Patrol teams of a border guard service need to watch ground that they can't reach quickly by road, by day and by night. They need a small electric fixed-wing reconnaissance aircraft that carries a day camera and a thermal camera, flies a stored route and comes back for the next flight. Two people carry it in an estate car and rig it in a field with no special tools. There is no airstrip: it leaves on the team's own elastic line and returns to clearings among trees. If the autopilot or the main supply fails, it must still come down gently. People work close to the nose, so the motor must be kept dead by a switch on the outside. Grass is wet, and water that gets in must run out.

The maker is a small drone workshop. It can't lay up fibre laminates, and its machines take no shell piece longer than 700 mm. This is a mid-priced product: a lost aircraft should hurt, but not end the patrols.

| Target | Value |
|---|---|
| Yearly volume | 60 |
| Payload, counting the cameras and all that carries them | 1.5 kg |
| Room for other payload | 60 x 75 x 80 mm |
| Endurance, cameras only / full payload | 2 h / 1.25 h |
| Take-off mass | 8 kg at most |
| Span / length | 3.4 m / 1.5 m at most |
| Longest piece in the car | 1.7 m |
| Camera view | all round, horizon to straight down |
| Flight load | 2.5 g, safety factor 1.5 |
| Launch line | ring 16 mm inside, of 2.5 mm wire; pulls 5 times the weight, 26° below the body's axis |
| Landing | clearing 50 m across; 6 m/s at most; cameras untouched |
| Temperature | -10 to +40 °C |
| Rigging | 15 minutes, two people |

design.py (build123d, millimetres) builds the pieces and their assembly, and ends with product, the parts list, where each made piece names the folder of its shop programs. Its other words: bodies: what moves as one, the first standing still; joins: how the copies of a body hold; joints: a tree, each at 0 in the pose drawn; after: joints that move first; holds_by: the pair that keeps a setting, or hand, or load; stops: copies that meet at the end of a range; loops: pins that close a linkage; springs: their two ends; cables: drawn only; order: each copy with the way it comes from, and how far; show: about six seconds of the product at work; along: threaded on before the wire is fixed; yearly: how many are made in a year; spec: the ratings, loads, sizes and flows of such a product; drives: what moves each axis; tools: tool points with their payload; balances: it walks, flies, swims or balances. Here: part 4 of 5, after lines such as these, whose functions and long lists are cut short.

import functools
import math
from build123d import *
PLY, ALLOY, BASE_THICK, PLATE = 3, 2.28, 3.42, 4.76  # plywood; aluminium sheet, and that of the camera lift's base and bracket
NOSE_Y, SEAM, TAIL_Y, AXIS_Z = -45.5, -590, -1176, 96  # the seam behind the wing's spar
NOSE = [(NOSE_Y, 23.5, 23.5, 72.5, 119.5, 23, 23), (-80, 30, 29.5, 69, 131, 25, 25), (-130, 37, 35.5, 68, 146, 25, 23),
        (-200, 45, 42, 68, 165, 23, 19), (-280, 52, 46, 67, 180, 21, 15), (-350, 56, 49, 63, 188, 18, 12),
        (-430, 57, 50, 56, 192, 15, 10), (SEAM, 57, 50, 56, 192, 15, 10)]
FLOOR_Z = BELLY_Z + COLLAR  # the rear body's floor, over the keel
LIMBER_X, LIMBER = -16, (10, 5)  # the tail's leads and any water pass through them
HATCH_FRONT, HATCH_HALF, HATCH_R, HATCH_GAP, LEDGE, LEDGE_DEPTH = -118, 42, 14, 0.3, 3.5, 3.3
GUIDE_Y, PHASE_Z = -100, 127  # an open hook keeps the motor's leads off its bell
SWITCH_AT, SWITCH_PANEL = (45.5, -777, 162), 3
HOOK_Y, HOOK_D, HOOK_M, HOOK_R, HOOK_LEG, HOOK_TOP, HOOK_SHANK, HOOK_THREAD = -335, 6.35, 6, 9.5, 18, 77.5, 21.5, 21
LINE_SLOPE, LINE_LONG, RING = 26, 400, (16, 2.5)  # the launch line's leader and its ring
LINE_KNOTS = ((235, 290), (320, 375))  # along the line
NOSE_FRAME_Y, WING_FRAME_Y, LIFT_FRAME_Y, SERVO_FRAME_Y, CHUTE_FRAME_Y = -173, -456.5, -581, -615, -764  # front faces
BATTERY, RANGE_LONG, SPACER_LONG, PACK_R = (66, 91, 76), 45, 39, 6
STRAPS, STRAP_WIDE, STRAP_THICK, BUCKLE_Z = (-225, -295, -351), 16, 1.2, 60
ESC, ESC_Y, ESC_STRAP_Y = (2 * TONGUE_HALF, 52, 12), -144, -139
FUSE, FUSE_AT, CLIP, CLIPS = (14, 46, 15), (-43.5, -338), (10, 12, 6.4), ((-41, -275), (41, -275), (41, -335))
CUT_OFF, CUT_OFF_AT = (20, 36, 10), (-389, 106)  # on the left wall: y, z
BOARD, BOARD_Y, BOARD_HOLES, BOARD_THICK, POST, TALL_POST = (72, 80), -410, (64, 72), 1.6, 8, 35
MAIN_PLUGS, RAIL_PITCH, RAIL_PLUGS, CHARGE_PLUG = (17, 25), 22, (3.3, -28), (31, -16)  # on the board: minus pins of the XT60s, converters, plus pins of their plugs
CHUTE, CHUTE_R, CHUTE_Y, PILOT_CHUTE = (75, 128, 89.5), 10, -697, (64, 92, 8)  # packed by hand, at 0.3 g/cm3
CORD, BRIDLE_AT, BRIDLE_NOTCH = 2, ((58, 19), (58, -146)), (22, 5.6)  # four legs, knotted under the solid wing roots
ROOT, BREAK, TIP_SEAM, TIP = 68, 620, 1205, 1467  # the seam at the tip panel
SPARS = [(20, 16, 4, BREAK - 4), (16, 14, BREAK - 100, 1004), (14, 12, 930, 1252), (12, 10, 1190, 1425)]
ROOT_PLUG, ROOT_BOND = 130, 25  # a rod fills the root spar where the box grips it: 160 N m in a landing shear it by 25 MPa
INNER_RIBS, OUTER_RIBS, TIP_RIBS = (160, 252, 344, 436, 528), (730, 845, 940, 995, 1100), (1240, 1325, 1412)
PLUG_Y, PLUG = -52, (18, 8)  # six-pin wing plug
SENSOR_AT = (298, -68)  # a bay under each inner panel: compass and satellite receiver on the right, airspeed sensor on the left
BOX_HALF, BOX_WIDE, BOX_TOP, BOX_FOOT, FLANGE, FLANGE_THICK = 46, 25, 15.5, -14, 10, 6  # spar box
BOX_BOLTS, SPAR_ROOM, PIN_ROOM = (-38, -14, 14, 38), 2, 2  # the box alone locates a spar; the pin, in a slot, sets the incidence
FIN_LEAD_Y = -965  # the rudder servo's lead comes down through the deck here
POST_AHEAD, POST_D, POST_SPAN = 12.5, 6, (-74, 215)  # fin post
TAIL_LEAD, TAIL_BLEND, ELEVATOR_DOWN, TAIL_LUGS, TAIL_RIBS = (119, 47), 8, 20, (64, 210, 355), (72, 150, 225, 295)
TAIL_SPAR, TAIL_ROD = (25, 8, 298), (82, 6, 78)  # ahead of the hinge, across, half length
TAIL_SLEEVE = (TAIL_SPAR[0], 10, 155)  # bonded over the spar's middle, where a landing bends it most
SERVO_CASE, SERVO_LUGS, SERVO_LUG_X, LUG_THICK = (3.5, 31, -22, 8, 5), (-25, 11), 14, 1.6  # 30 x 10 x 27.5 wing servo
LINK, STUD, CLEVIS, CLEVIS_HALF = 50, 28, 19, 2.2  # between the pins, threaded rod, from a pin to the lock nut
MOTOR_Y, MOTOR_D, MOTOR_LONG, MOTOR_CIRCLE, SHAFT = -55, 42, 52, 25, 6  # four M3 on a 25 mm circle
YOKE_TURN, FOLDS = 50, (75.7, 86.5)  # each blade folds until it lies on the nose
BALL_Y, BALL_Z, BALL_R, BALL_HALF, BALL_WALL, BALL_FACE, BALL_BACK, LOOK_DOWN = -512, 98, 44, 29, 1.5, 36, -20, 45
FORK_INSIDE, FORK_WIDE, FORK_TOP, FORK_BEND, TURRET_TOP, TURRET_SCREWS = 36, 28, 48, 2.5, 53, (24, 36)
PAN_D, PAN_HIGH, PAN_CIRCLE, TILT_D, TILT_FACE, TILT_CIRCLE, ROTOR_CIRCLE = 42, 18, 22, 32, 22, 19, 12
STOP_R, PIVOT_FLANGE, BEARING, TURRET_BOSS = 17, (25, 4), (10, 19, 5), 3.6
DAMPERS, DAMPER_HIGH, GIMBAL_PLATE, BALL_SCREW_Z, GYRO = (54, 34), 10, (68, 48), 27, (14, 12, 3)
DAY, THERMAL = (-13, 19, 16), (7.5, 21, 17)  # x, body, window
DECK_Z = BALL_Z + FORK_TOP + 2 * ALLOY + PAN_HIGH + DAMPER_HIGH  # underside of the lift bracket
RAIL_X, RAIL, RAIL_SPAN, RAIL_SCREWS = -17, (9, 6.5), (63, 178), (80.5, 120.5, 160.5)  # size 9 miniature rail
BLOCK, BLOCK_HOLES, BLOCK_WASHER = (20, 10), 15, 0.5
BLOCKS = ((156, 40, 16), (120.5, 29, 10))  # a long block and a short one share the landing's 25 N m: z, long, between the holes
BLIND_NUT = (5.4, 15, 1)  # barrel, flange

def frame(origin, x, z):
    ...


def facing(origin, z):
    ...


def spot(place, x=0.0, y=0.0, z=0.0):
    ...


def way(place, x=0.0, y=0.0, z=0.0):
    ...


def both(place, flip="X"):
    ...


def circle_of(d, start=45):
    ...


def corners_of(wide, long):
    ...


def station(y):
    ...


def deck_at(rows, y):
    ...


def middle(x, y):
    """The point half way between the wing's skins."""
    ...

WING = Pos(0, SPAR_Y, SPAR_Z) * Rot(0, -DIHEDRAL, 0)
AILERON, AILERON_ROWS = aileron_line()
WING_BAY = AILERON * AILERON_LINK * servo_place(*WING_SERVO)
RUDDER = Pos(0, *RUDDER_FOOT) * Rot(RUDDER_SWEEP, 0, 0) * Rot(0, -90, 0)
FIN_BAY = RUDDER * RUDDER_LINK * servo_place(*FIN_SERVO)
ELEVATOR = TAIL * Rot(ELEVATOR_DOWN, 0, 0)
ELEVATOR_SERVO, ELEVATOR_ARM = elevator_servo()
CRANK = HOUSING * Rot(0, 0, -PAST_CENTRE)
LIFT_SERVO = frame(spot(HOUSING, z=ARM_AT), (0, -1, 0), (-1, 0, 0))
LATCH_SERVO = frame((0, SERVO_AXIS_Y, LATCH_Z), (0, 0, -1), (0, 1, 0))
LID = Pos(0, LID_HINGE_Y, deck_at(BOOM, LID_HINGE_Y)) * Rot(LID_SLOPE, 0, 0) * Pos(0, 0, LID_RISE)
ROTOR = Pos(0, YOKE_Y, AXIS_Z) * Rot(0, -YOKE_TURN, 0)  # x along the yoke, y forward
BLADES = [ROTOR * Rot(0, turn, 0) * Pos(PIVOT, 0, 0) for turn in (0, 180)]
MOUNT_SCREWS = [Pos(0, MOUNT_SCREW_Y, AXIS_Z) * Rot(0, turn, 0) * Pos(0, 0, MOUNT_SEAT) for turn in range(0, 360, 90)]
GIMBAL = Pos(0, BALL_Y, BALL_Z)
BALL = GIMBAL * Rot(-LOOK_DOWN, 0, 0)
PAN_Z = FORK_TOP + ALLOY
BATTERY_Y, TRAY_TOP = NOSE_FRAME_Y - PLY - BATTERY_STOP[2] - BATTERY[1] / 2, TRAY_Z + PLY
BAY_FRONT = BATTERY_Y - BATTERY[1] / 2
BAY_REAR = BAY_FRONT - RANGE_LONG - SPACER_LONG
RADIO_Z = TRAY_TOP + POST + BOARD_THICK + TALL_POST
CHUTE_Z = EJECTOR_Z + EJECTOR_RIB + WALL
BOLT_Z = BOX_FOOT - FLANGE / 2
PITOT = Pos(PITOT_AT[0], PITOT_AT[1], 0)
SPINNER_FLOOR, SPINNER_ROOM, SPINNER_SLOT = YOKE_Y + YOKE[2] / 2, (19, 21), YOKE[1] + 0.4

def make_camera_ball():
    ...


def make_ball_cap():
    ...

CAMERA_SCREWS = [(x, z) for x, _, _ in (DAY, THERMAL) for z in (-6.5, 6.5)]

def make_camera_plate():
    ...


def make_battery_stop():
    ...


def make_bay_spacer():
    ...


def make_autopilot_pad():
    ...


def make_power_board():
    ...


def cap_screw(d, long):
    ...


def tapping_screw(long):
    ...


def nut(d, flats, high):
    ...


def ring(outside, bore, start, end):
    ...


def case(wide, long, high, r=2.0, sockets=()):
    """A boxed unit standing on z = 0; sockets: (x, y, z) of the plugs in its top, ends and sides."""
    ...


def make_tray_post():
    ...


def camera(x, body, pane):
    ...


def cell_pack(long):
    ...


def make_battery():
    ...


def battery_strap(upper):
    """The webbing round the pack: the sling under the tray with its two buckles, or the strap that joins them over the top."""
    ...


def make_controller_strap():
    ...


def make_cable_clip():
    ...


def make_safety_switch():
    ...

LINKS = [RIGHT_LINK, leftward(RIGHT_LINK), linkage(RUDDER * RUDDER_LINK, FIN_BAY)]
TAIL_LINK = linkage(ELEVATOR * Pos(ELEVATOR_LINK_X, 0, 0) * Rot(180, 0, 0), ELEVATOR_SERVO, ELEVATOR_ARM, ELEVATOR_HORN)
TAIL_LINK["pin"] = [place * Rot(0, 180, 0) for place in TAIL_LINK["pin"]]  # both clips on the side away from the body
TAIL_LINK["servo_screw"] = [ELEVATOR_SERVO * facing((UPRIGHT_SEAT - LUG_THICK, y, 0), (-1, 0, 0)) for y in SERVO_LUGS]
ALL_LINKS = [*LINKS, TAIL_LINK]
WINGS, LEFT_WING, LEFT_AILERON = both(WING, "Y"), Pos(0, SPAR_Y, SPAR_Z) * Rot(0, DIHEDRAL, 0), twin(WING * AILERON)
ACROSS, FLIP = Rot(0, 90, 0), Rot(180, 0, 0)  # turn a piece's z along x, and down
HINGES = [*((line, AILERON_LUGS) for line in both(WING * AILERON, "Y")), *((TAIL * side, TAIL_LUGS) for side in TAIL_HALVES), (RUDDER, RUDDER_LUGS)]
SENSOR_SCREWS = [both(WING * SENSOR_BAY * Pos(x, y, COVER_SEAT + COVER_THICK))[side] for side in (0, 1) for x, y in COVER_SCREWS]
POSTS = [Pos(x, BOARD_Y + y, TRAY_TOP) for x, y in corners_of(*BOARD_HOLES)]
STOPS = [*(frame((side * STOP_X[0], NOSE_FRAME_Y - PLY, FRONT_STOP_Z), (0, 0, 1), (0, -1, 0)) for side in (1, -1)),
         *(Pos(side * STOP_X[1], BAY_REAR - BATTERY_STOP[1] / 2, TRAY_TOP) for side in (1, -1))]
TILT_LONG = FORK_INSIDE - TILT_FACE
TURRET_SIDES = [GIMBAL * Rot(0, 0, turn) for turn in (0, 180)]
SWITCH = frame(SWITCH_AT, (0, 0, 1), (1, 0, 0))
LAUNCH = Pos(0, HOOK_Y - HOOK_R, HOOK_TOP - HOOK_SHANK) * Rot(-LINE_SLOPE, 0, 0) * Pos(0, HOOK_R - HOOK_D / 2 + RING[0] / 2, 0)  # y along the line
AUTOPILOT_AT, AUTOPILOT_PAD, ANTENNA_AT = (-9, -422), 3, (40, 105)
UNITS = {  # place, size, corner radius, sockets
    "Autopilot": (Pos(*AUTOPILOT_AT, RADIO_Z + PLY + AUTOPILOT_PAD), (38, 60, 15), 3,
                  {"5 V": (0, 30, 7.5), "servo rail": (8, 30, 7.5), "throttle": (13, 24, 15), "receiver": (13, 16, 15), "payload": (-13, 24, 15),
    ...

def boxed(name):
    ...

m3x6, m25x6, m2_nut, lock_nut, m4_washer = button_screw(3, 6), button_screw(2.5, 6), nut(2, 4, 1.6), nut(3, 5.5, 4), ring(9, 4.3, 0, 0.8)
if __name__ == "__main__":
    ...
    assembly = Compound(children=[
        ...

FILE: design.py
        *[side * Pos(FORK_INSIDE + ALLOY + TURRET_BOSS, 0, z) * ACROSS * cap_screw(2, 6) for side in TURRET_SIDES for z in TURRET_SCREWS],  # Turret screw, thread lock
        BALL * make_camera_ball(),  # Camera ball-1
        BALL * make_ball_cap(),  # Ball cap-1
        BALL * station(BALL_BACK).location * make_camera_plate(),  # Camera plate-1
        BALL * camera(*DAY),  # Day camera-1
        BALL * camera(*THERMAL),  # Thermal camera-1
        boxed("Camera gyro"),  # Camera gyro-1
        BALL * facing((DAY[0], BALL_FACE - 1, 0), (0, 1, 0)) * ring(DAY[2], 0, 0, 1),  # Day window-1
        BALL * facing((THERMAL[0], BALL_FACE - 1, 0), (0, 1, 0)) * ring(THERMAL[2], 0, 0, 1),  # Thermal window-1
        *[BALL * facing((x, BALL_BACK - ALLOY, z), (0, -1, 0)) * cap_screw(2, 6) for x, z in CAMERA_SCREWS],  # Camera screw, thread lock
        *[BALL * facing((0, BALL_BACK - ALLOY - 1.5, z), (0, -1, 0)) * tapping_screw(9.5) for z in (BALL_SCREW_Z, -BALL_SCREW_Z)],  # Cap screw

        Pos(0, BATTERY_Y, TRAY_TOP) * make_battery(),  # Battery-1
        Pos(0, BAY_FRONT - RANGE_LONG / 2, TRAY_TOP) * cell_pack(RANGE_LONG),  # Range battery-1
        Pos(0, 0, TRAY_TOP + BATTERY[2] / 2) * station(BAY_REAR + SPACER_LONG).location * make_bay_spacer(),  # Bay spacer-1
        *[Pos(0, y, TRAY_TOP) * battery_strap(False) for y in STRAPS],  # Battery sling
        *[Pos(0, y, TRAY_TOP) * battery_strap(True) for y in STRAPS],  # Battery strap
        *[place * make_battery_stop() for place in STOPS],  # Battery stop
        Pos(0, ESC_Y, TRAY_TOP) * case(*ESC),  # Motor controller-1
        Pos(0, ESC_STRAP_Y, TRAY_TOP) * make_controller_strap(),  # Controller strap-1
        boxed("Motor cut-off"),  # Motor cut-off-1
        Pos(*FUSE_AT, TRAY_TOP) * case(*FUSE),  # Motor fuse-1
        *[Pos(x, y, TRAY_TOP) * make_cable_clip() for x, y in CLIPS],  # Cable clip
        Pos(0, BOARD_Y, TRAY_TOP + POST) * make_power_board(),  # Power board-1
        *[place * nut(3, 5.5, POST) for place in POSTS],  # Board post
        *[place * Pos(0, 0, POST + BOARD_THICK) * make_tray_post() for place in POSTS],  # Tray post
        *[place * turn * m3x6 for turn in (Pos(0, 0, -PLY) * FLIP, Pos(0, 0, RADIO_Z + PLY - TRAY_TOP)) for place in POSTS],  # Board screw, thread lock
        *[Pos(AUTOPILOT_AT[0], AUTOPILOT_AT[1] + y, RADIO_Z + PLY) * make_autopilot_pad() for y in (20, -20)],  # Autopilot pad
        boxed("Autopilot"),  # Autopilot-1
        boxed("Satellite receiver"),  # Satellite receiver-1
        boxed("Telemetry radio"),  # Telemetry radio-1
        boxed("Manual receiver"),  # Manual receiver-1
        boxed("Video transmitter"),  # Video transmitter-1
        boxed("Airspeed sensor"),  # Airspeed sensor-1
        boxed("Gimbal controller"),  # Gimbal controller-1
        *[frame((side * ANTENNA_AT[0], SERVO_FRAME_Y, ANTENNA_AT[1]), (1, 0, 0), (0, 1, 0)) * case(11, 76, 2) for side in (-1, 1)],  # Antenna
        SWITCH * make_safety_switch(),  # Safety switch-1
        SWITCH * nut(6, 10, 3.2),  # Switch nut-1
    ])


# ---------------------------------------------------------------- The product

GREY = "#c6c8ce paint"
AHEAD, ASTERN, ABOVE, BELOW, RIGHT, LEFT = (0, 1, 0), (0, -1, 0), (0, 0, 1), (0, 0, -1), (1, 0, 0), (-1, 0, 0)
LOCKED = ("Box screw", "Frame screw", "Motor screw", "Mount screw", "Yoke set screw", "Spinner screw", "Damper screw", "Pan screw", "Fork screw",
          "Rotor screw", "Stop screw", "Turret screw", "Camera screw", "Board screw", "Clamp screw", "Rail screw", "Block screw", "Crank screw",
          "Base screw", "Housing screw", "Bracket screw", "Pan stop screw")


def made(material, finish, *names, **more):
    return {name: {"folder": name.lower().replace(" ", "_"), "material": material, "finish": finish, **more} for name in names}


def bought(what, finish, material, grams, **more):
    return {"bought": what, "finish": finish, "material": material, "grams": grams, **more}


def carbon(size, outside, bore, long):
    return bought(f"carbon fibre {size}", "black plastic", "carbon fibre", round(math.pi / 4 * (outside ** 2 - bore ** 2) * long * 0.00155, 1))


def tapped(d, spots, run, male=False):
    return [{"male": male, "d": d, "pitch": {2: 0.4, 2.5: 0.45, 3: 0.5, 4: 0.7}[d], "from": list(p), "to": list(Vector(p) + Vector(run))} for p in spots]


def flange_holes(d, circle, z, run):
    return tapped(d, [(x, y, z) for x, y in circle_of(circle)], (0, 0, run))


def locked(name):
    return f"{name}, thread lock" if name in LOCKED else name


def copies(name, *numbers):
    return [f"{locked(name)}-{n}" for n in numbers]


def count(name, last, first=1):
    return copies(name, *range(first, last + 1))


def put(names, direction=None, travel=30):
    step = {"put": [names] if isinstance(names, str) else names}
    return step | {"from": [round(v, 6) for v in Vector(direction).normalized()], "travel": travel} if direction is not None else step


def along(names, *moves):
    return put(names) | {"path": [list(move) for move in moves]}


def group(name, *members):
    return {"group": name, "steps": list(members)}


def hinge(name, on, moves, place, axis, **more):
    return {"name": name, "type": "hinge", "on": on, "moves": moves, "at": list(place.position), "axis": list(way(place, *axis)), **more}


def bushes(k):
    """The bushes of the k-th hinge line."""
    before = sum(len(lugs) for _, lugs in HINGES[:k - 1])
    return count("Hinge bush", before + len(HINGES[k - 1][1]), before + 1)


def fit_bushes(k, aft):
    return along(bushes(k), way(HINGES[k - 1][0], x=-4), aft)


def fit_rod(k, direction):
    link, pair = ALL_LINKS[k - 1], (2 * k - 1, 2 * k)
    return [group(f"rod {k}", put(f"Threaded rod-{k}"),
                  *(put(f"{name}-{n}", way(end, y=-1), 12) for n, end in zip(pair, link["clevis"]) for name in ("Clevis nut", "Clevis"))),
            put(f"@rod {k}", direction, 20), put(copies("Clevis pin", *pair), way(link["pin"][0], x=1), 8)]


def fit_linkage(k):
    """Servo, cover and rod of the k-th covered linkage."""
    out, pair = way(LINKS[k - 1]["cover_screw"][0], z=1), (2 * k - 1, 2 * k)
    return [put([f"Servo-{k}", f"Servo arm-{k}"], out), put(copies("Servo screw", *pair), out), put(f"Servo cover-{k}", out),
            put(copies("Cover screw", *pair), out), *fit_rod(k, out)]


def build_wing(k, side):
    wing, line = WINGS[k - 1], both(WING * AILERON)[k - 1]
    out, horn, below = way(wing, x=1), LINKS[k - 1]["horn"][0], way(SENSOR_SCREWS[2 * k - 1], z=1)
    return group(f"{side} wing", put(f"{side} inner wing-1"), put([f"Wing insert-{k}", f"Incidence pin-{k}", f"Wing plug-{k}"], -out),
                 put(f"Root spar-{k}", -out, 560), put(f"Root plug-{k}", -out, 140),
                 put([f"Middle spar-{k}", f"Wing dowel-{2 * k - 1}"], out, 110), put(f"Outer spar-{k}", out, 80), put(f"{side} outer wing-1", out, 640),
                 put([f"Tip spar-{k}", f"Wing dowel-{2 * k}"], out, 70), put(f"{side} wing tip-1", out, 230), fit_bushes(k, way(line, y=-55)),
                 group(f"{side} flap", put(f"{side} aileron-1"), put(f"Control horn-{k}", way(horn, z=1), 12)), put(f"@{side} flap", way(line, y=-1), 55),
                 put(f"Aileron wire-{k}", way(HINGES[k - 1][0], x=1), 640), *fit_linkage(k),
                 group(f"{side} sensor", put(f"Sensor cover-{k}"), put(SENSORS[k - 1], -below, 12)), put(f"@{side} sensor", below, 20),
                 put(count("Sensor screw", 2 * k, 2 * k - 1), below),
                 *[put("Pitot probe-1", way(wing, z=-1), 20)] * (side == "Left"))


def control(name, line, link, span):
    """Joints of a control surface, its servo arm and the rod between them."""
    return [hinge(name, "airframe", name, line, RIGHT, range=span), hinge(f"{name} arm", "airframe", f"{name} arm", link["arm"][0], RIGHT),
            hinge(f"{name} rod", f"{name} arm", f"{name} rod", link["clevis"][0], RIGHT)]


CONTROLS = [(1, "right aileron", WING * AILERON, LINKS[0], [-20, 12]), (2, "left aileron", LEFT_AILERON, LINKS[1], [-20, 12]),
            (3, "rudder", RUDDER, LINKS[2], [-25, 25]), (4, "elevator", ELEVATOR, TAIL_LINK, [-20 - ELEVATOR_DOWN, 20 - ELEVATOR_DOWN])]
SERVOS = [*([f"Servo-{k}", f"Servo arm-{k}"] for k in (1, 2, 3)), ["Elevator servo-1", "Elevator arm-1"]]
SENSORS = ("Satellite receiver-1", "Airspeed sensor-1")
SERVO = "wing servo 30 x 10 x 27.5, coreless, metal gears 300:1, potentiometer, 7.4 V 0.46 N m"
RAIL_NAME = "miniature linear guide rail, size 9, 115 long, tapped from behind, with a long block and a short one"
MOTOR_NAME = "brushless outrunner motor 4250, 14 magnets, 450 rpm/V, 22 V 850 W, sensorless"
PAN_NAME = "brushless gimbal motor 42 x 18, hollow shaft, magnetic encoder, 12 V 0.15 N m"
TILT_NAME = "brushless gimbal motor 32 x 14, magnetic encoder, 12 V 0.07 N m"
TIP_Z = SPINNER_FLOOR + 5 - MOTOR_Y

pieces = {
    **made("PA12", GREY, "Front body", "Main hatch", "Service cover", "Parachute lid", "Right inner wing", "Right outer wing", "Right wing tip",
           "Right aileron", "Left inner wing", "Left outer wing", "Left wing tip", "Left aileron", "Tailplane half", "Elevator", "Fin", "Rudder"),
    **made("PA12", GREY, "Rear body", inside="dark grey plastic"),
    **made("PA12", "dark grey paint", "Turret cover", "Camera ball", "Ball cap"),
    **made("PA12", "dark grey plastic", "Parachute well", "Ejector plate", "Spring cup", "Elevator horn"),
    **made("foam", "dark grey foam", "Belly skid", "Chin skid", "Tail bumper"),
    **made("plywood", "plywood", "Nose frame", "Wing frame", "Lift frame", "Servo frame", "Parachute frame", "Battery tray", "Radio tray", "Parachute floor"),
    **made("aluminium 7075-T6", "aluminium", "Spar box", threads=tapped(4, [(x, BOX_WIDE / 2, BOLT_Z) for x in BOX_BOLTS], (0, -FLANGE_THICK, 0))),
    **made("aluminium 7075-T6", "black anodised aluminium", "Propeller yoke"),
    **made("aluminium 7075-T6", "dark grey anodised aluminium", "Crank shaft"),
    **made("aluminium 6061-T6", "aluminium", "Motor mount", "Spinner", "Tilt pivot", "Crank housing"),
    **made("aluminium 5052-H32", "aluminium", "Lift base", "Lift bracket", "Crank", "Gimbal plate", "Pan fork", "Camera plate", "Hook plate", "Nut plate"),
    **made("stainless steel 304", "stainless steel", "Tow hook", "Elevator shaft", "Aileron wire", "Elevator wire", "Rudder wire", "Ejector spring"),
    **made("stainless spring steel 301", "stainless steel", "Lid spring", flexible=True),
    **made("brass C260", "brass", "Hinge bush"),
    **made("phenolic laminate", "#b5a85c plastic", "Control horn"),
    **made("PC", "#c6c8ce plastic", "Servo cover", "Sensor cover"),
    **made("rubber EPDM", "black rubber", "Battery stop"),
    **made("foam", "black foam", "Autopilot pad", "Bay spacer"),
    **made("FR4", "green", "Power board"),
    **{name: carbon(f"tube {d} x {bore}", d, bore, end - start)
       for name, (d, bore, start, end) in zip(("Root spar", "Middle spar", "Outer spar", "Tip spar"), SPARS)},
    "Root plug": carbon("rod 16", SPARS[0][1], 0, ROOT_PLUG), "Fin post": carbon("tube 6 x 4", 6, 4, POST_SPAN[1] - POST_SPAN[0]),
    "Tailplane spar": carbon("tube 8 x 6", 8, 6, 2 * TAIL_SPAR[2]), "Tailplane sleeve": carbon("tube 10 x 8", 10, 8, 2 * TAIL_SLEEVE[2]),
    "Tailplane rod": carbon("tube 6 x 4", 6, 4, 2 * TAIL_ROD[2]),
    "Servo": bought(SERVO, "black plastic", "aluminium", 18.5), "Servo arm": bought(SERVO, "black plastic", "PA6", 1),
    "Elevator servo": bought(SERVO + ", upright lugs", "black plastic", "aluminium", 18.5),
    "Elevator arm": bought(SERVO + ", upright lugs", "black plastic", "PA6", 1),
    "Latch servo": bought(SERVO + ", long aluminium arm", "black plastic", "aluminium", 18.5),
    "Latch arm": bought(SERVO + ", long aluminium arm", "aluminium", "aluminium", 2),
    "Lift servo": bought(SERVO + ", 180 deg, upright lugs, straight aluminium arm", "black plastic", "aluminium", 18.5),
    "Lift arm": bought(SERVO + ", 180 deg, upright lugs, straight aluminium arm", "aluminium", "aluminium", 1),
    "Lift rail": bought(RAIL_NAME, "stainless steel", "stainless steel 420", 43, threads=tapped(4, [(0, 0, z) for z in RAIL_SCREWS], (0, RAIL[1], 0))),
    **{name: bought(RAIL_NAME, "stainless steel", "stainless steel 420", grams,
                    threads=tapped(3, [(x, BLOCK[1], z) for x, z in corners_of(BLOCK_HOLES, pitch)], (0, -3.5, 0)))
       for name, grams, (_, _, pitch) in zip(("Lift block", "Short block"), (26, 16), BLOCKS)},
    "Crank bush": bought("flanged plain bearing 8 x 10 x 6, flange 14, dry-running polymer, 80 MPa static", "dark grey plastic", "PA6-GF30", 0.4),
    "Blind nut": bought("blind nut M4 for 3 mm plywood", "zinc steel", "steel", 1.6, threads=tapped(4, [(0, 0, -PLY)], (0, 0, PLY + BLIND_NUT[2]))),
    "Clevis": bought("clevis M2", "stainless steel", "stainless steel 304", 1.3, threads=tapped(2, [(0, CLEVIS, 0)], (0, -10, 0))),
    "Clevis pin": bought("spring clip pin 1.5 for an M2 clevis", "zinc steel", "spring steel", 0.2, flexible=True),
    "Motor stator": bought(MOTOR_NAME, "black anodised aluminium", "aluminium", 125, threads=flange_holes(3, MOTOR_CIRCLE, 0, -6.5)),
    "Motor rotor": bought(MOTOR_NAME, "steel", "steel", 100, threads=tapped(3, [(0, 0, TIP_Z)], (0, 0, -7))),
    "Propeller blade": bought("folding propeller blade 14 x 8, carbon, 8 mm root", "black plastic", "carbon fibre", 13),
    "Pan stator": bought(PAN_NAME, "black anodised aluminium", "aluminium", 52, threads=flange_holes(3, PAN_CIRCLE, 0, -5)),
    "Pan rotor": bought(PAN_NAME, "black anodised aluminium", "aluminium", 38, threads=flange_holes(3, PAN_CIRCLE, -PAN_HIGH, 4.4)),
    "Tilt stator": bought(TILT_NAME, "black anodised aluminium", "aluminium", 26, threads=flange_holes(2.5, TILT_CIRCLE, 0, -5)),
    "Tilt rotor": bought(TILT_NAME, "black anodised aluminium", "aluminium", 19, threads=flange_holes(2.5, ROTOR_CIRCLE, -TILT_LONG, 4.4)),
    "Bearing inner ring": {"bought": "BEARING 6800"}, "Bearing outer ring": {"bought": "BEARING 6800"}, "Wing insert": {"bought": "INSERT M4x8"},
    "Damper": bought("rubber bobbin mount 10 x 10, M3 inside both ends", "black rubber", "rubber EPDM", 2,
                     threads=tapped(3, [(0, 0, 0)], (0, 0, 4.4)) + tapped(3, [(0, 0, DAMPER_HIGH)], (0, 0, -4.4))),
    **{name: bought(what, "black plastic", "aluminium", grams, threads=tapped(2, [(u, BALL_BACK, z) for u, z in CAMERA_SCREWS if u == x], (0, 5, 0)))
       for name, what, x, grams in (("Day camera", "video camera module with zoom lens, 12 V 2 W", DAY[0], 42),
                                    ("Thermal camera", "thermal camera core 640 x 512 with lens, 12 V 1 W", THERMAL[0], 40))},
    "Camera gyro": bought("three-axis gyro and accelerometer sensor for the gimbal controller, 5 V 0.05 W", "black plastic", "plastic", 1.5),
    "Day window": bought("glass window 16 x 1", "clear", "glass", 0.5), "Thermal window": bought("germanium window 17 x 1", "#30343c glass", "glass", 1.2),
    "Battery": bought("lithium-ion battery pack 6S2P 21700, 21.6 V 10 Ah 216 Wh, 50 A, with protection, thermistor and an ideal-diode inlet for a second pack",
                      "blue plastic", "plastic", 935),
    "Range battery": bought("lithium-ion battery pack 6S1P 21700, 21.6 V 5 Ah 108 Wh, 25 A, with protection and thermistor", "blue plastic", "plastic", 470),
    **{name: bought(what, "black fabric", "fabric", grams)
       for name, what, grams in (("Battery sling", "webbing strap 16 x 200 with a buckle at each end", 4), ("Battery strap", "hook and loop strap 16 x 200", 2.5),
                                 ("Controller strap", "hook and loop strap 16 x 150 with buckle", 2))},
    # Stretched by a quarter, each band pulls 15 N
    **{name: bought(f"EPDM strap 10 x 1.5, eyes {free} apart", "black rubber", "rubber EPDM", 2) for name, free in (("Front band", 95), ("Rear band", 100))},
    "Motor fuse": bought("strip fuse 50 A 32 V in a holder", "black plastic", "plastic", 18),
    "Motor cut-off": bought("solid-state high-side cut-off 6S 60 A, on while its control loop is closed", "black plastic", "plastic", 25),
    "Cable clip": bought("self-adhesive nylon cable clip", "black plastic", "PA6", 0.3),
    "Motor controller": bought("brushless motor controller 6S 60 A with brake", "black plastic", "plastic", 62),
    "Autopilot": bought("autopilot with two inertial sensors and barometer, 5 V 2.5 W", "dark grey plastic", "plastic", 48),
    "Parachute release": bought("parachute trigger with watchdog, two servo outputs, on-off switch and its own lithium cells, 7.4 V 0.3 Ah, "
                                "with their 12 V charger, protection and thermistor", "dark grey plastic", "plastic", 40),
    "Satellite receiver": bought("satellite receiver with compass, CAN, 5 V 0.5 W", "black plastic", "plastic", 16),
    "Telemetry radio": bought("telemetry radio 900 MHz, 5 V 4 W", "aluminium", "aluminium", 24),
    "Manual receiver": bought("radio control receiver, 5 V 0.5 W", "black plastic", "plastic", 10),
    "Video transmitter": bought("video transmitter with card recorder, 12 V 6 W", "aluminium", "aluminium", 38),
    "Airspeed sensor": bought("airspeed sensor, CAN, 5 V 0.1 W", "black plastic", "plastic", 5),
    "Gimbal controller": bought("two-axis gimbal controller, 12 V 4 W", "black plastic", "plastic", 12),
    "Antenna": bought("strip dipole antenna", "black plastic", "plastic", 5),
    "Pitot probe": bought("pitot probe 4 mm on a mast", "aluminium", "aluminium", 6),
    "Wing plug": bought("six-pin plug", "green plastic", "PA6", 2.5), "Wing socket": bought("six-pin socket", "green plastic", "PA6", 3),
    "Parachute": bought("annular parachute 1.6 m, ripstop nylon, packed", "orange fabric", "fabric", 250),  # lets 7 kg down at 5 m/s
    "Pilot chute": bought("pilot chute 350, packed", "white fabric", "fabric", 12),
    "Board post": bought("hexagon spacer M3 x 8", "aluminium", "aluminium", 0.4, threads=tapped(3, [(0, 0, 0)], (0, 0, POST))),
    "Tray post": bought("hexagon spacer M3 x 35, male and female", "aluminium", "aluminium", 2.4,
                        threads=tapped(3, [(0, 0, TALL_POST)], (0, 0, -6)) + tapped(3, [(0, 0, 0)], (0, 0, -6), male=True)),
    "Wing screw": bought("knurled thumb screw DIN 464 M4 x 30", "stainless steel", "stainless steel 304", 10, threads=tapped(4, [(0, 0, 0)], (0, 0, -30), male=True)),
    "Safety switch": bought("toggle switch with 6 mm bush, 28 V 3 A", "black plastic", "plastic", 4.5,
                            threads=[{"male": True, "d": 6, "pitch": 0.75, "from": [0, 0, 5], "to": [0, 0, -SWITCH_PANEL]}]),
    "Cable bush": bought("nylon cable bush for a 9 mm hole", "black plastic", "PA6", 0.1),
    "Launch ring": bought("welded ring 16 x 2.5", "stainless steel", "stainless steel 304", 2.3, prop=True),
    **{locked(name): {"bought": size, "finish": "zinc steel"} for size, names in {
        "ISO7380 M2.5x5": ["Rotor screw"], "ISO7380 M2.5x6": ["Fork screw"], "ISO7380 M2.5x12": ["Stop screw"], "ISO7380 M2.5x16": ["Pan stop screw"],
        "ISO7380 M3x6": ["Mount screw", "Damper screw", "Pan screw", "Board screw"], "ISO7380 M3x8": ["Block screw", "Bracket screw", "Housing screw"],
        "ISO7380 M3x16": ["Tailplane screw"], "ISO7380 M4x8": ["Rail screw"], "ISO7380 M4x10": ["Box screw", "Base screw"],
        "ISO4762 M2x6": ["Camera screw", "Turret screw"], "ISO4762 M2x8": ["Frame screw", "Clamp screw"], "ISO4026 M3x5": ["Crank screw"],
        "ISO4762 M3x8": ["Motor screw"], "ISO4762 M3x10": ["Spinner screw"], "ISO4762 M3x20": ["Blade screw"], "ISO4026 M4x5": ["Yoke set screw"],
        "TAPPING 2.2x6.5": ["Servo screw", "Cover screw", "Service screw"], "TAPPING 2.2x9.5": ["Cap screw"], "ROD M2x28": ["Threaded rod"],
        "ISO4032 M2": ["Clevis nut", "Clamp nut"], "ISO4032 M2.5": ["Stop nut"], "ISO4035 M6": ["Hook nut"], "ISO4035 M6x0.75": ["Switch nut"],
        "ISO10511 M3": ["Tailplane nut", "Blade nut"], "ISO7040 M6": ["Hook lock nut"], "ISO7089 M3": ["Block washer"], "ISO7089 M4": ["Box washer"],
        "ISO7089 M6": ["Hook washer"],
    }.items() for name in names},
    **{name: {"bought": size, "finish": "stainless steel"}
       for name, size in (("Incidence pin", "ISO2338 5x30"), ("Wing dowel", "ISO2338 3x20"), ("Lid pin", "ISO2338 2x55"), ("Crank pin", "ISO2338 6x12"),
                          ("Sensor screw", "TAPPING 2.2x6.5"))},
}

bodies = {
    "airframe": ["Front body-1"],
    "propeller": ["Motor rotor-1", "Propeller yoke-1", *count("Yoke set screw", 1), "Spinner-1", *count("Spinner screw", 1), *count("Blade screw", 2),
                  *count("Blade nut", 2)],
    "upper blade": ["Propeller blade-1"], "lower blade": ["Propeller blade-2"],
    "right aileron": ["Right aileron-1", "Aileron wire-1", "Control horn-1"], "left aileron": ["Left aileron-1", "Aileron wire-2", "Control horn-2"],
    "rudder": ["Rudder-1", "Rudder wire-1", "Control horn-3"],
    "elevator": [*count("Elevator", 2), *count("Elevator wire", 2), "Elevator shaft-1", "Elevator horn-1", *count("Clamp screw", 2), *count("Clamp nut", 2)],
    **{f"{name} arm": SERVOS[k - 1][1:] for k, name, *_ in CONTROLS},
    **{f"{name} rod": [f"Threaded rod-{k}", *(copy for part in ("Clevis", "Clevis pin", "Clevis nut") for copy in count(part, 2 * k, 2 * k - 1))]
       for k, name, *_ in CONTROLS},
    "latch": ["Latch arm-1"], "lid": ["Parachute lid-1"], "ejector": ["Ejector plate-1", "Parachute-1", "Pilot chute-1"],
    "lift crank": ["Crank shaft-1", "Crank-1", "Crank pin-1", *count("Crank screw", 1), "Lift arm-1"],
    "carriage": ["Lift bracket-1", "Lift block-1", "Short block-1", *count("Block screw", 8), *count("Block washer", 8), "Gimbal controller-1", *count("Damper", 4),
                 *count("Damper screw", 4), *count("Bracket screw", 4), "Gimbal plate-1", "Cable bush-1", "Pan stator-1", *count("Pan screw", 4),
                 *count("Pan stop screw", 1), "Stop nut-3"],
    "turret": ["Pan rotor-1", "Pan fork-1", *count("Pan screw", 8, 5), "Tilt stator-1", *count("Fork screw", 8), *count("Stop screw", 2), *count("Stop nut", 2),
               "Tilt pivot-1", "Bearing inner ring-1", *count("Turret cover", 2), *count("Turret screw", 4), *count("Cable bush", 3, 2)],
    "ball": ["Camera ball-1", "Ball cap-1", "Camera plate-1", "Tilt rotor-1", *count("Rotor screw", 4), "Bearing outer ring-1", "Day camera-1",
             "Thermal camera-1", "Camera gyro-1", "Day window-1", "Thermal window-1", *count("Camera screw", 4), *count("Cap screw", 2)],
}

# Epoxy, unless said otherwise. Hinge wires take one drop at a knuckle, and twist free by their tails for a repair; the lid's pin takes one at an end.
# Each wing's plug and socket are bonded while mated, and the wing frame with both spars in its box.
glued = {
    "Front body-1": ["Rear body-1", "Nose frame-1", "Wing frame-1", "Battery tray-1", "Hook plate-1", "Belly skid-1", "Chin skid-1",
                     "Motor mount-1", *count("Wing socket", 2)],
    "Rear body-1": ["Lift frame-1", "Servo frame-1", "Parachute frame-1", "Parachute floor-1", *count("Spring cup", 2), "Fin-1", "Fin post-1",
                    "Tailplane sleeve-1", "Tailplane rod-1", "Tail bumper-1", "Belly skid-1", "Lid pin-1"],
    "Tailplane sleeve-1": ["Tailplane spar-1"],
    "Battery tray-1": ["Nose frame-1", "Wing frame-1", *count("Battery stop", 4, 3)], "Nose frame-1": count("Battery stop", 2),
    "Lift frame-1": count("Blind nut", 4), "Servo frame-1": ["Nut plate-1"],
    "Parachute floor-1": ["Servo frame-1", "Parachute frame-1", "Parachute well-1"],
    "Fin-1": ["Fin post-1", *bushes(5)], "Rudder-1": ["Rudder wire-1", "Control horn-3"], "Elevator shaft-1": ["Elevator horn-1"],
    "Gimbal plate-1": ["Cable bush-1"], "Pan fork-1": count("Cable bush", 3, 2),
    "Camera ball-1": ["Day window-1", "Thermal window-1", "Bearing outer ring-1"],  # the windows in silicone
    "Tilt pivot-1": ["Bearing inner ring-1"],  # retaining compound
    "Day camera-1": ["Camera gyro-1"],
}
taped = {
    "Battery tray-1": ["Motor controller-1", "Motor fuse-1", *count("Cable clip", len(CLIPS))], "Servo frame-1": count("Antenna", 2),
    "Front body-1": ["Telemetry radio-1", "Video transmitter-1", "Motor cut-off-1", "Parachute release-1"],
    "Radio tray-1": [*count("Autopilot pad", 2), "Manual receiver-1"], "Autopilot-1": count("Autopilot pad", 2),
    "Lift bracket-1": ["Gimbal controller-1"], "Sensor cover-1": SENSORS[:1], "Sensor cover-2": SENSORS[1:],
}
strapped = {"Controller strap-1": ["Motor controller-1", "Battery tray-1"]}
for k, side in ((1, "Right"), (2, "Left")):
    glued |= {f"{side} inner wing-1": [f"Root spar-{k}", f"{side} outer wing-1", f"Wing plug-{k}", f"Wing dowel-{2 * k - 1}", f"Incidence pin-{k}"],
              f"{side} outer wing-1": [f"{side} wing tip-1", f"Wing dowel-{2 * k}", *bushes(k)[:-1], *["Pitot probe-1"] * (k == 2)],
              f"{side} wing tip-1": bushes(k)[-1:], f"Root spar-{k}": [f"Root plug-{k}", f"Middle spar-{k}"],
              f"Outer spar-{k}": [f"Middle spar-{k}", f"Tip spar-{k}"], f"{side} aileron-1": [f"Aileron wire-{k}", f"Control horn-{k}"],
              f"Tailplane half-{k}": bushes(k + 2), f"Elevator-{k}": [f"Elevator wire-{k}"]}
for k, load in enumerate(("Battery-1", "Range battery-1", "Bay spacer-1"), 1):
    strapped |= {f"Battery sling-{k}": [load, "Battery tray-1"], f"Battery strap-{k}": [load]}

BALL_AHEAD, YOKE_SIDE = way(BALL, y=1), way(ROTOR, z=1)
order = [
    put("Front body-1"), along("Hook plate-1", (0, 0, 160)),
    group("nose frame", put("Nose frame-1"), put(count("Battery stop", 2), ASTERN, 15)), along("@nose frame", (0, -12, 0), (0, 0, 6), (0, -430, 0)),
    group("front frames", put("Battery tray-1"), put(count("Board post", 4), ABOVE), put(count("Board screw", 4), BELOW), put("Power board-1", ABOVE),
          put(count("Tray post", 4), ABOVE), put("Wing frame-1", ASTERN), put("Spar box-1", ASTERN),
          put(count("Box washer", 4), AHEAD), put(count("Box screw", 4), AHEAD),
          put(["Motor fuse-1", *count("Battery stop", 4, 3), *count("Cable clip", len(CLIPS))], ABOVE)),
    put("@front frames", ASTERN, 500), put(count("Battery sling", len(STRAPS))) | {"in_place": "threaded"},
    group("hook", put("Tow hook-1"), put("Hook nut-1", ABOVE), put("Hook washer-1", ABOVE)), put("@hook", BELOW), put("Hook lock nut-1", ABOVE, 140),
    put("Motor mount-1", AHEAD), *(put(copies("Mount screw", k), way(place, z=1), 12) for k, place in enumerate(MOUNT_SCREWS, 1)),
    along(["Motor stator-1", "Motor rotor-1"], (0, -66, 0), (0, 0, 18), (0, -42, 0), (0, 0, 100)), put(count("Motor screw", 4), AHEAD, 40),
    along("Motor controller-1", (0, 0, 30), (0, -20, 0), (0, 0, 80)), put("Controller strap-1") | {"in_place": "wound"},
    *(put(f"Wing socket-{k}", way(place, x=1)) for k, place in enumerate(WINGS, 1)),
    along("Video transmitter-1", (0, 0, 25), (-25, 0, 0), (0, 0, 80)), along("Telemetry radio-1", (2, 0, 0), (0, 0, 30), (25, 0, 0), (0, 0, 80)),
    along("Motor cut-off-1", (2, 0, 0), (0, 0, 30), (25, 0, 0), (0, 0, 80)),
    group("radio tray", put("Radio tray-1"), put([*count("Autopilot pad", 2), "Manual receiver-1"], ABOVE), put("Autopilot-1", ABOVE)),
    put("@radio tray", ABOVE, 90), put(count("Board screw", 8, 5), ABOVE, 80), along("Parachute release-1", (2, 0, 0), (0, 0, 8), (15, 0, 0), (0, 0, 60)),

    group("camera ball", put("Camera ball-1"), put(["Day window-1", "Thermal window-1"], BALL_AHEAD, 10), put(["Tilt stator-1", "Tilt rotor-1"], RIGHT),
          put(count("Rotor screw", 4), LEFT, 60),
          put(["Bearing inner ring-1", "Bearing outer ring-1"], LEFT), put("Tilt pivot-1", LEFT),
          group("cameras", put("Camera plate-1"), put(["Day camera-1", "Thermal camera-1"], BALL_AHEAD), put(count("Camera screw", 4), -BALL_AHEAD),
                put("Camera gyro-1", way(BALL, z=-1))),
          put("@cameras", -BALL_AHEAD, 65), put("Ball cap-1", -BALL_AHEAD), put(count("Cap screw", 2), -BALL_AHEAD)),
    group("camera unit", put("Gimbal plate-1"), put([*count("Damper", 4), "Cable bush-1"], ABOVE), put(count("Damper screw", 4), BELOW),
          put(count("Pan stop screw", 1), ABOVE), put("Stop nut-3", BELOW), put(["Pan stator-1", "Pan rotor-1"], BELOW), put(count("Pan screw", 4), ABOVE),
          group("pan fork", put("Pan fork-1"), put(copies("Stop screw", 2), BELOW), put("Stop nut-2", ABOVE)),
          put("@pan fork", BELOW), put([*count("Pan screw", 8, 5), "Cable bush-2"], BELOW, 70), put("@camera ball", BELOW, 70),
          put(count("Fork screw", 4), RIGHT), put("Stop nut-1", AHEAD, 50), put([*count("Fork screw", 8, 5), *count("Stop screw", 1), "Cable bush-3"], LEFT),
          put("Turret cover-1", RIGHT, 50), put(count("Turret screw", 2), RIGHT), put("Turret cover-2", LEFT, 50), put(count("Turret screw", 4, 3), LEFT)),
    group("tail", put("Rear body-1"), along("Safety switch-1", (-25, 0, 0), (0, 0, -25), (0, 220, 0)), put("Switch nut-1", RIGHT, 20),
          group("rear frames", put("Servo frame-1"), put("Nut plate-1", ASTERN), put("Parachute floor-1", ASTERN), put("Parachute frame-1", ASTERN),
                put("Ejector plate-1", ABOVE), put("Parachute well-1", ABOVE, 100), put(count("Antenna", 2), AHEAD)),
          put("@rear frames", AHEAD, 210), put(count("Ejector spring", 2), BELOW), put(count("Spring cup", 2), BELOW),
          put(["Tailplane sleeve-1", "Tailplane rod-1"], RIGHT, 220), put("Tailplane spar-1", RIGHT, 470),
          group("torque shaft", put("Elevator shaft-1"), put("Elevator horn-1", RIGHT, 40)), put("@torque shaft", RIGHT, 100),
          put(SERVOS[3], RIGHT, 50), put(count("Servo screw", 8, 7), RIGHT), *fit_rod(4, BELOW),
          *(step for k, side in ((1, RIGHT), (2, LEFT)) for step in (
              group(f"tail half {k}", put(f"Tailplane half-{k}"), fit_bushes(k + 2, (0, -20, 0)), put(f"Elevator-{k}", ASTERN),
                    put(f"Elevator wire-{k}", side, 330)),
              put(f"@tail half {k}", side, 290))),
          put(count("Clamp screw", 2), way(ELEVATOR, z=1)), put(count("Clamp nut", 2), way(ELEVATOR, z=-1)),
          put(count("Tailplane screw", 2), ABOVE), put([*count("Tailplane nut", 2), "Tail bumper-1"], BELOW), put("Fin post-1", way(RUDDER, x=1), 40),
          group("fin", put("Fin-1"), fit_bushes(5, way(RUDDER, y=-30)), group("rudder flap", put("Rudder-1"), put("Control horn-3", LEFT, 15)),
                along("@rudder flap", way(RUDDER, y=-2.8), way(RUDDER, z=35)), put("Rudder wire-1", way(RUDDER, x=1), 260), *fit_linkage(3)),
          put("@fin", way(RUDDER, x=1), 290), put("Parachute-1", ABOVE, 120), put("Pilot chute-1", ABOVE),
          along("Lid spring-1", way(LID, y=28), (0, 0, 20)), put("Parachute lid-1", ABOVE), put("Lid pin-1", RIGHT, 70),
          put(["Latch servo-1", "Latch arm-1"], AHEAD, 70), put(count("Frame screw", 4, 3), AHEAD, 50),
          group("lift frame", put("Lift frame-1"), put(count("Blind nut", 4), ASTERN, 10)), put("@lift frame", AHEAD, 20),
          group("camera lift", put("Lift base-1"), put(["Lift rail-1", "Lift block-1", "Short block-1"], AHEAD), put(count("Rail screw", 3), ASTERN),
                group("crank drive", put("Crank housing-1"), put("Crank bush-1", AHEAD), put("Crank bush-2", ASTERN), put("Crank shaft-1", ASTERN, 45),
                      put(["Lift servo-1", "Lift arm-1"], ASTERN), put(count("Frame screw", 2), ASTERN)),
                put("@crank drive", ASTERN), put(count("Housing screw", 2), AHEAD),
                group("crank", put("Crank-1"), put("Crank pin-1", AHEAD)), put("@crank", AHEAD), put(count("Crank screw", 1), way(CRANK, x=-1), 10)),
          put("@camera lift", AHEAD, 60), put(count("Base screw", 4), AHEAD), put("Lift bracket-1", AHEAD), put(count("Block washer", 8), AHEAD, 10),
          put(count("Block screw", 8), AHEAD, 80), put("Gimbal controller-1", BELOW)),
    put("@tail", ASTERN, 110), put("@camera unit", BELOW, 140), put(count("Bracket screw", 4), ABOVE, 40),
    put("Service cover-1", ABOVE), put(count("Service screw", 4), ABOVE), put(["Belly skid-1", "Chin skid-1"], BELOW),
    build_wing(1, "Right"), put("@Right wing", way(WING, x=1), 80), build_wing(2, "Left"), put("@Left wing", way(LEFT_WING, x=-1), 80),
    *(along(f"Wing screw-{k}", way(place, x=-42), (0, 0, 50)) for k, place in enumerate(WINGS, 1)),
    *(put(load, ABOVE, 130) for load in ("Battery-1", "Range battery-1", "Bay spacer-1")), put(count("Battery strap", len(STRAPS))) | {"in_place": "wound"},
    along("Main hatch-1", (0, -10.2, 3.9), (0, 0, 50)) | {"turn": {"at": [0, HATCH_FRONT, deck_at(NOSE, HATCH_FRONT)], "axis": LEFT, "angle": 2}},
    put(["Front band-1", "Rear band-1"]) | {"in_place": "opened"},  # stretched over their studs
    group("yoke", put("Propeller yoke-1"), *(put(f"Propeller blade-{k}", way(place, x=1)) for k, place in enumerate(BLADES, 1)),
          *(put(f"{name}-{k}", way(place, z=side)) for k, place in enumerate(BLADES, 1) for name, side in (("Blade screw", 1), ("Blade nut", -1)))),
    put("@yoke", AHEAD, 170), put(count("Yoke set screw", 1), YOKE_SIDE), put("Spinner-1", AHEAD), put(count("Spinner screw", 1), AHEAD),
    put("Launch ring-1", ASTERN) | {"turn": {"at": [0, HOOK_Y - HOOK_R, HOOK_TOP - HOOK_SHANK], "axis": LEFT, "angle": 90 - LINE_SLOPE}},
]


def lead(d, cores, *way_points):
    """Cores bundled to d across, along straight runs with rounded corners. A name among the points says which body carries those that follow."""
    body, points = "airframe", []
    for item in way_points:
        body, points = (item, points) if isinstance(item, str) else (body, [*points, (body, Vector(item))])
    runs = [(b - a).normalized() for (_, a), (_, b) in zip(points, points[1:])]
    side = Plane(points[0][1], z_dir=runs[0]).x_dir
    line = [(*points[0], runs[0], side)]
    for (body, corner), before, after in zip(points[1:], runs, runs[1:]):
        cut = 3.4 * d * math.tan(math.radians(before.get_angle(after)) / 2)
        turned = side - (before + after) * (side.dot(after) / (1 + before.dot(after)))
        line += [(body, corner - before * cut, before, side), (body, corner + after * cut, after, turned)] if cut > 0.2 else [(body, corner, after, turned)]
        side = turned
    core = round(d / {1: 1, 2: 2, 3: 2.2}[len(cores)], 1)
    off = lambda k, run, side: (side * math.cos(k * math.tau / len(cores)) + run.cross(side) * math.sin(k * math.tau / len(cores))) * ((d - core) / 2)
    return [{"d": core, "finish": finish,
             "through": [[body, list(p + off(k, run, side)), list(run)] for body, p, run, side in [*line, (*points[-1], runs[-1], side)]]}
            for k, finish in enumerate(cores)]


def out_of(unit, socket, run):
    """The floor of a unit's socket, and a point so far straight out of it."""
    place, (wide, long, high), _, sockets = UNITS[unit]
    mouth = Vector(sockets[socket])
    out = Vector(0, 0, 1) if mouth.Z == high else Vector(mouth.X, 0, 0) if abs(mouth.X) == wide / 2 else Vector(0, mouth.Y, 0)
    return [spot(place, *(mouth + out.normalized() * reach)) for reach in (-2, run)]


def into(unit, socket, run):
    return out_of(unit, socket, run)[::-1]


def on_board(x, y, z):
    """Straight up out of one of the board's plugs."""
    return [(x, BOARD_Y + y, TRAY_TOP + POST + BOARD_THICK), (x, BOARD_Y + y, z)]


def in_wing(side, points):
    return [Vector(side * p.X, p.Y, p.Z) for p in (spot(WING, *point) for point in points)]


def in_turret(*points):
    return [spot(GIMBAL, *point) for point in points]


def service_loop(socket, x, y, z):
    """From the lane along the right wall, round a loop that follows the lift, into the gimbal controller."""
    corner, floor = into("Gimbal controller", socket, x - UNITS["Gimbal controller"][1][0] / 2)
    return [(LANE, -485, z), (LANE, y, z), "carriage", (x, y, corner.Z), corner, floor]


def left_lane(z, y):
    """Along the left wall past the turret, and through the lift's frame."""
    return [(-LANE, -555, z), (2.5 - LANE, -572, z), (2.5 - LANE, y, z)]


def to_tail(z, y, x):
    """From there down to the floor, and through its ribs."""
    return [*left_lane(z, y), (LIMBER_X + x, y - 11, ON_FLOOR), (LIMBER_X + x, SWITCH_AT[1], ON_FLOOR)]


def from_autopilot(socket):
    floor, corner = out_of("Autopilot", socket, BEHIND_FRAME)
    return [floor, corner, (-LANE, corner.Y, corner.Z)], corner.Z


def from_release(socket, z):
    """Down through the wing frame's window to the left wall."""
    floor, corner = out_of("Parachute release", socket, 28 + (z - 126.6) * 2 / 3)
    return [floor, corner, (corner.X, corner.Y - 13, z), (corner.X, -464, z), (-LANE, -480, z)]


def to_sensor(side, unit):
    """From the spare pins of a wing's plug."""
    return [*in_wing(side, [SOCKET + Vector(12, -4.5, 0), SOCKET + Vector(40, -4.5, 0), middle(INNER_RIBS[1] - 20, SENSOR_AT[1])]), *into(unit, "wing plug", 16)]


RED, BLACK, COAX, ROPE = ["red rubber"], ["black rubber"], ["brown plastic"], ["light grey fabric"]
PAIR, SIGNAL, PHASES = RED + BLACK, RED + BLACK + ["white rubber"], 3 * BLACK
LANE, BEHIND_FRAME, ON_FLOOR, OVER_BOX, ESC_TOP, FUSE_TOP, XT60 = 49, 12, FLOOR_Z + 2, 42, TRAY_TOP + ESC[2], TRAY_TOP + FUSE[2], 7.2
PLUG_X, PLUG_ROW, PACK_TOP = RAIL_PLUGS[0] + 1.2, RAIL_PLUGS[1], TRAY_TOP + BATTERY[2]
(RUDDER_LEAD, RUDDER_Z), (ELEVATOR_LEAD, ELEVATOR_Z) = from_autopilot("rudder"), from_autopilot("elevator")
SOCKET, CHUTE_TOP = middle(ROOT, PLUG_Y), CHUTE_Z + CHUTE[2]
CLIP_X, CLIP_Z, FUSE_Z, PACK_LANE = CLIPS[1][0], TRAY_TOP + CLIP[2] / 2, TRAY_TOP + FUSE[2] / 2, 38.5
STATOR_Z, OVER_PLATE = PAN_Z + PAN_HIGH - 2.3, DECK_Z - 4 - BALL_Z

# Supply rails; the battery's plug isolates all but the last, which has its own switch. Plugs and sleeves at the leads' ends are left out
#   21.6 V, 40 A peak  battery, XT60, shunt, XT60, cut-off (60 A), 50 A fuse, motor controller (60 A, brakes the propeller), three phases to the motor.
#                      The range battery plugs into the battery and shares the load through ideal diodes; the battery alone gives the 40 A.
#                      The autopilot reads the shunt and keeps to 40 A. The next three rails branch off ahead of the cut-off, through a fuse of 5 A
#   5 V, 3 A           autopilot, with battery volts and amps; from there telemetry radio, manual receiver and the payload's socket, and with a CAN pair,
#                      on the wing plugs' three spare pins, the satellite receiver in the right wing and the airspeed sensor in the left
#   7.4 V, 5 A         the autopilot's servo rail: ailerons through the wing plugs, elevator, rudder, each with its own driver and
#                      potentiometer. All four draw 3.5 A at stall. Its plug is of another size than those of the 12 V rail
#   12 V, 3 A          video transmitter; gimbal controller, which drives pan and tilt, reads their encoders and the camera's gyro, and feeds both cameras;
#                      the parachute release's charger, which keeps its cells at 8.4 V with 0.2 A whenever the battery is plugged in
#   7.4 V, own cells   parachute release, which alone feeds and drives the latch's servo and the lift's, 0.9 A each at stall; the autopilot moves the lift
#                      through it. It fires on the autopilot's command, or in flight when the autopilot's pulses fail for a second: it stops the motor,
#                      draws the turret in, and opens the latch half a second later. So it outlives the battery, the board and the servo rail.
#                      Its slide switch, under the main hatch, parts the cells from all for storage; off or flat, it leaves the cut-off's loop open
# The cut-off conducts only while its loop is closed through the safety switch and the parachute release: either one takes the motor's supply away.
leads = [
    *(lead(3.5, finish, (BATTERY[0] / 2, BAY_FRONT + 10, z), (PACK_LANE, BAY_FRONT + 4, z), (PACK_LANE, BAY_REAR - 8, z),
           *on_board(MAIN_PLUGS[0], MAIN_PLUGS[1] + pin, z)[::-1]) for finish, pin, z in ((RED, XT60, 131), (BLACK, 0, 139))),
    *(lead(3.5, finish, *((x, BAY_FRONT + run, PACK_TOP + rise) for run, rise in ((-6, 0), (-6, 13), (20, 13), (20, 0))))
      for finish, x in ((RED, 19), (BLACK, 24))),
    lead(3.5, RED, *on_board(-MAIN_PLUGS[0], MAIN_PLUGS[1] + XT60, CUT_OFF_AT[1] + 1), into("Motor cut-off", "in", 0)[1]),
    lead(3.5, RED, *out_of("Motor cut-off", "out", 16), (FUSE_AT[0] - 1, -355, FUSE_TOP)),
    lead(3.5, RED, (FUSE_AT[0], FUSE_AT[1] + FUSE[1] / 2, FUSE_Z), (FUSE_AT[0], -308, FUSE_Z), (-CLIP_X - 1.9, -290, CLIP_Z), (-CLIP_X - 1.9, -262, CLIP_Z),
         (-41.5, -235, 100), (-36.2, -192, 125.5), (-36, -166, 125.5), (-9, -166, 125.5), (-9, -166, ESC_TOP)),
    lead(3.5, BLACK, *on_board(-MAIN_PLUGS[0], MAIN_PLUGS[1], 133), (1.9 - CLIP_X, -367, 133), (1.9 - CLIP_X, -290, CLIP_Z), (1.9 - CLIP_X, -266, CLIP_Z),
         (-38, -240, 108), (-36.8, -202, 130.5), (-35.4, -156, 130.5), (-9, -156, 130.5), (-9, -156, ESC_TOP)),
    *(lead(2.8, BLACK, (x, -124, ESC_TOP), (x, -124, PHASE_Z), (x, -86, PHASE_Z), (x, MOTOR_Y - 3, AXIS_Z + MOTOR_D / 2 + 1.4)) for x in (-3.5, 0, 3.5)),
    lead(2, SIGNAL, *out_of("Autopilot", "throttle", 16), (CLIP_X, -388, 160), (CLIP_X, -352, CLIP_Z), (CLIP_X, -262, CLIP_Z),
         (36, -195, 125.5), (36, -163, 125.5), (9, -163, 125.5), (9, -163, ESC_TOP)),
    lead(2, PAIR, out_of("Motor cut-off", "loop", 0)[0], into("Parachute release", "cut-off", 0)[1]),
    lead(2, PAIR, *on_board(CHARGE_PLUG[0], CHARGE_PLUG[1] - 1.25, 119.5), *into("Parachute release", "12 V", 19.5)),
    *(lead(2.4, finish, *on_board(x, PLUG_ROW, 113), (corner.X, corner.Y, 113), corner, floor)
      for finish, x, socket in ((SIGNAL, PLUG_X + 2.5 - RAIL_PITCH, "5 V"), (PAIR, PLUG_X, "servo rail")) for corner, floor in [into("Autopilot", socket, 9)]),
    lead(2, PAIR, *on_board(RAIL_PITCH + PLUG_X, PLUG_ROW, 112), into("Video transmitter", "12 V", 0)[1]),
    lead(2, SIGNAL, *out_of("Autopilot", "telemetry", 16), into("Telemetry radio", "autopilot", 0)[1]),
    lead(2, SIGNAL, *out_of("Autopilot", "receiver", 10), *into("Manual receiver", "autopilot", 20)),
    lead(2, SIGNAL, *out_of("Autopilot", "gimbal", BEHIND_FRAME), (LANE, -464, 136.6), *service_loop("autopilot", 43.5, -561, 136.6)[1:]),
    lead(1.8, COAX, *out_of("Video transmitter", "video", 16), *service_loop("video", 41, -565, 132.5)),
    lead(2, PAIR, *on_board(RAIL_PITCH - PLUG_X, PLUG_ROW, 117), (22, -464, 117), (44, -466, 119), *service_loop("12 V", 38.5, -569, 128)),
    *(lead(1.8, COAX, *out_of(unit, "antenna", 16), (side * LANE, -485, 110), (side * LANE, -530, 112), (side * LANE, -552, z), (side * 47.5, -582, z),
           (side * 46, -597, z), (side * ANTENNA_AT[0], -604, ANTENNA_AT[1]), (side * ANTENNA_AT[0], SERVO_FRAME_Y + 2, ANTENNA_AT[1]))
      for side, unit, z in ((-1, "Telemetry radio", 118), (1, "Video transmitter", 120))),
    *(lead(2, SIGNAL, *out_of("Autopilot", socket, OVER_BOX), (side * 24, -476, 185.6), (side * 38, -493, 185.6),
           *in_wing(side, [SOCKET - Vector(27.5, 0, 0), SOCKET - Vector(20, 0, 0)])) for side, socket in ((1, "right wing"), (-1, "left wing"))),
    *(lead(2, SIGNAL, *in_wing(side, [SOCKET + Vector(12, 0, 0), SOCKET + Vector(30, 0, 0), middle(INNER_RIBS[0] - 10, -32), middle(INNER_RIBS[3], -32),
                                      middle(BREAK, -45), middle(850, -42), spot(WING_BAY, 45, -12), spot(WING_BAY, SERVO_CASE[1], -12)]))
      for side in (1, -1)),
    lead(2, SIGNAL, *to_sensor(1, "Satellite receiver")), lead(2, SIGNAL, *to_sensor(-1, "Airspeed sensor")),
    lead(2, SIGNAL, *out_of("Autopilot", "release", 14.5), into("Parachute release", "autopilot", 0)[1]),
    lead(2, SIGNAL, *from_release("latch", 132.6), *left_lane(132.6, -592), (-24, -596, 149), spot(LATCH_SERVO, 27, -17, 14), spot(LATCH_SERVO, 27, -17, SERVO_CASE[4])),
    lead(2, SIGNAL, *from_release("lift", 129.6), *left_lane(129.6, -591), (-20, -592, 122), spot(LIFT_SERVO, 14, -14, 16), spot(LIFT_SERVO, 14, -14, SERVO_CASE[4])),
    lead(2, PAIR, *from_release("switch", 126.6), *to_tail(126.6, -591, -2.5), (LIMBER_X - 2.5, SWITCH_AT[1], SWITCH_AT[2] + 2.4), spot(SWITCH, 2.4, 0, -17)),
    lead(2, SIGNAL, *RUDDER_LEAD, *to_tail(RUDDER_Z, -596, 0), (-8, -900, 118), (0, FIN_LEAD_Y, 133), (0, FIN_LEAD_Y, 193),
         spot(FIN_BAY, -30, 22, -1), spot(FIN_BAY, 26, 22, -1), spot(FIN_BAY, 26, SERVO_CASE[3])),
    lead(2, SIGNAL, *ELEVATOR_LEAD, *to_tail(ELEVATOR_Z, -600, 2.5), (-3, -900, 100), spot(ELEVATOR_SERVO, 26, SERVO_CASE[2] - 30), spot(ELEVATOR_SERVO, 26, SERVO_CASE[2])),
    lead(1.8, PHASES, "carriage", *out_of("Gimbal controller", "pan", 6.6), *in_turret((12, -17.2, STATOR_Z))),
    lead(1.3, SIGNAL, "carriage", *out_of("Gimbal controller", "pan encoder", 6.6), *in_turret((-12, -17.2, STATOR_Z))),
    *(lead(1.3, cores, "carriage", *out_of("Gimbal controller", socket, 6), *in_turret((u, v, OVER_PLATE), (u, v, 62)),
           "turret", *in_turret((u, v, 54), (u, v, 46), (32.5, 2 * v, 46), (33.5, 2 * v, TILT_D / 2)))
      for cores, socket, u, v in ((PHASES, "tilt", 1.4, 0), (SIGNAL, "tilt encoder", 0, 1.7))),
    # The cameras' lead is threaded through both axes with its contacts bare, and then gets its plug's housing
    lead(1.3, SIGNAL, "carriage", *out_of("Gimbal controller", "cameras", 6), *in_turret((-1.4, 0, OVER_PLATE), (-1.4, 0, 62)),
         "turret", *in_turret((-1.4, 0, 54), (-1.4, 0, 46), (-18, 0, 46), (-32.5, 19, 40), (-32.5, 21, 4), (-39.4, 14.5, 0), (-41.8, 0, 0), (-33, 0, 0)),
         "ball", *(spot(BALL, x, y) for x, y in ((-24.2, 0), (-24.2, BALL_BACK - 8), (DAY[0], BALL_BACK - 8), (DAY[0], BALL_BACK)))),
    lead(1.3, SIGNAL, "ball", *(spot(BALL, x, -8, z) for x, z in ((DAY[0], DAY[1] / 2), (DAY[0], 18), (THERMAL[0], 18), (THERMAL[0], THERMAL[1] / 2)))),
    lead(1.3, SIGNAL, "ball", *(spot(BALL, DAY[0], y, -z) for y, z in ((-2, DAY[1] / 2 + GYRO[2]), (-2, 18), (-13, 18), (-13, DAY[1] / 2)))),  # gyro
    lead(2.6, ["clear"], *in_wing(-1, [spot(PITOT, z=-3), spot(PITOT, z=6.2), spot(PITOT, -25, 0, 6), middle(BREAK + 15, -33),
                                       middle(INNER_RIBS[4], -36) + Vector(0, 0, 4), middle(INNER_RIBS[2] + 30, SENSOR_AT[1])]),
         *into("Airspeed sensor", "hose", 16)),  # the pitot's hose stays in its wing
    # The bridle's four legs let the aircraft down level. They lie along the shoulders; their tear-off tape is left out
    *(lead(CORD, ROPE, *in_wing(side, [(*BRIDLE_AT[0], -15), (*BRIDLE_AT[0], 22.5)]),
           *((side * x, y, z) for x, y, z in ((46, -468, 193.4), (45.5, -560, 192.4), (43, -596, 193.2), (BRIDLE_NOTCH[0] - 1.3, -614, 193.2),
                                              (BRIDLE_NOTCH[0] - 1.3, -636, 192.4), (BRIDLE_NOTCH[0] - 1.3, -638, CHUTE_TOP - 1.3))))
      for side in (1, -1)),
    *(lead(CORD, ROPE, *in_wing(side, [(*BRIDLE_AT[1], -10), (*BRIDLE_AT[1], 22)]),
           *((side * x, y, z) for x, y, z in ((38, -619, 193.4), (BRIDLE_NOTCH[0] + 1.3, -621, 193), (BRIDLE_NOTCH[0] + 1.3, -636, 192.4),
                                              (BRIDLE_NOTCH[0] + 1.3, -638, CHUTE_TOP - 1.3))))
      for side in (1, -1)),
    *(lead(3 * CORD, ROPE, *in_wing(side, [(*anchor, z), (*anchor, z - 4)])) for side in (1, -1) for anchor, z in zip(BRIDLE_AT, (-15, -10))),  # their knots
    lead(CORD, ROPE, "ejector", (0, CHUTE_Y - PILOT_CHUTE[1] / 2, CHUTE_TOP + 5), (0, CHUTE_Y - PILOT_CHUTE[1] / 2 - 6, CHUTE_TOP)),  # the pilot chute strips the bag
    lead(1.5, ["white fabric"], spot(LAUNCH, y=RING[0] / 2 + RING[1]), spot(LAUNCH, y=LINE_LONG)),  # leader of the launch line
    *(lead(3, ["white fabric"], *(spot(LAUNCH, y=run) for run in knot)) for knot in LINE_KNOTS),  # its splices
]
cables = [core for cores in leads for core in cores]
FOLDING = list(zip(("upper blade", "lower blade"), FOLDS))
OPEN_BLADES, WEIGHT = dict(FOLDING), 69  # newtons at take-off, with the full payload

product = {
    "name": "Fixed-wing reconnaissance aircraft (UAV)",
    "yearly": 60,
    "pieces": pieces,
    "bodies": bodies,
    "joins": [*([a, b, word] for word, table in (("glue", glued), ("glue", taped), ("tie", strapped)) for a, others in table.items() for b in others),
              *([f"Clevis pin-{k}", f"Clevis-{k}", "clamp"] for k in range(1, 9)), *([f"Elevator-{k}", "Elevator shaft-1", "clamp"] for k in (1, 2)),
              ["Wing insert-1", "Right inner wing-1", "press"], ["Wing insert-2", "Left inner wing-1", "press"],  # pressed in hot
              *([bush, "Crank housing-1", "press"] for bush in count("Crank bush", 2)), ["Crank pin-1", "Crank-1", "press"],
              ["Parachute-1", "Ejector plate-1", "rests"], ["Pilot chute-1", "Parachute-1", "rests"]],
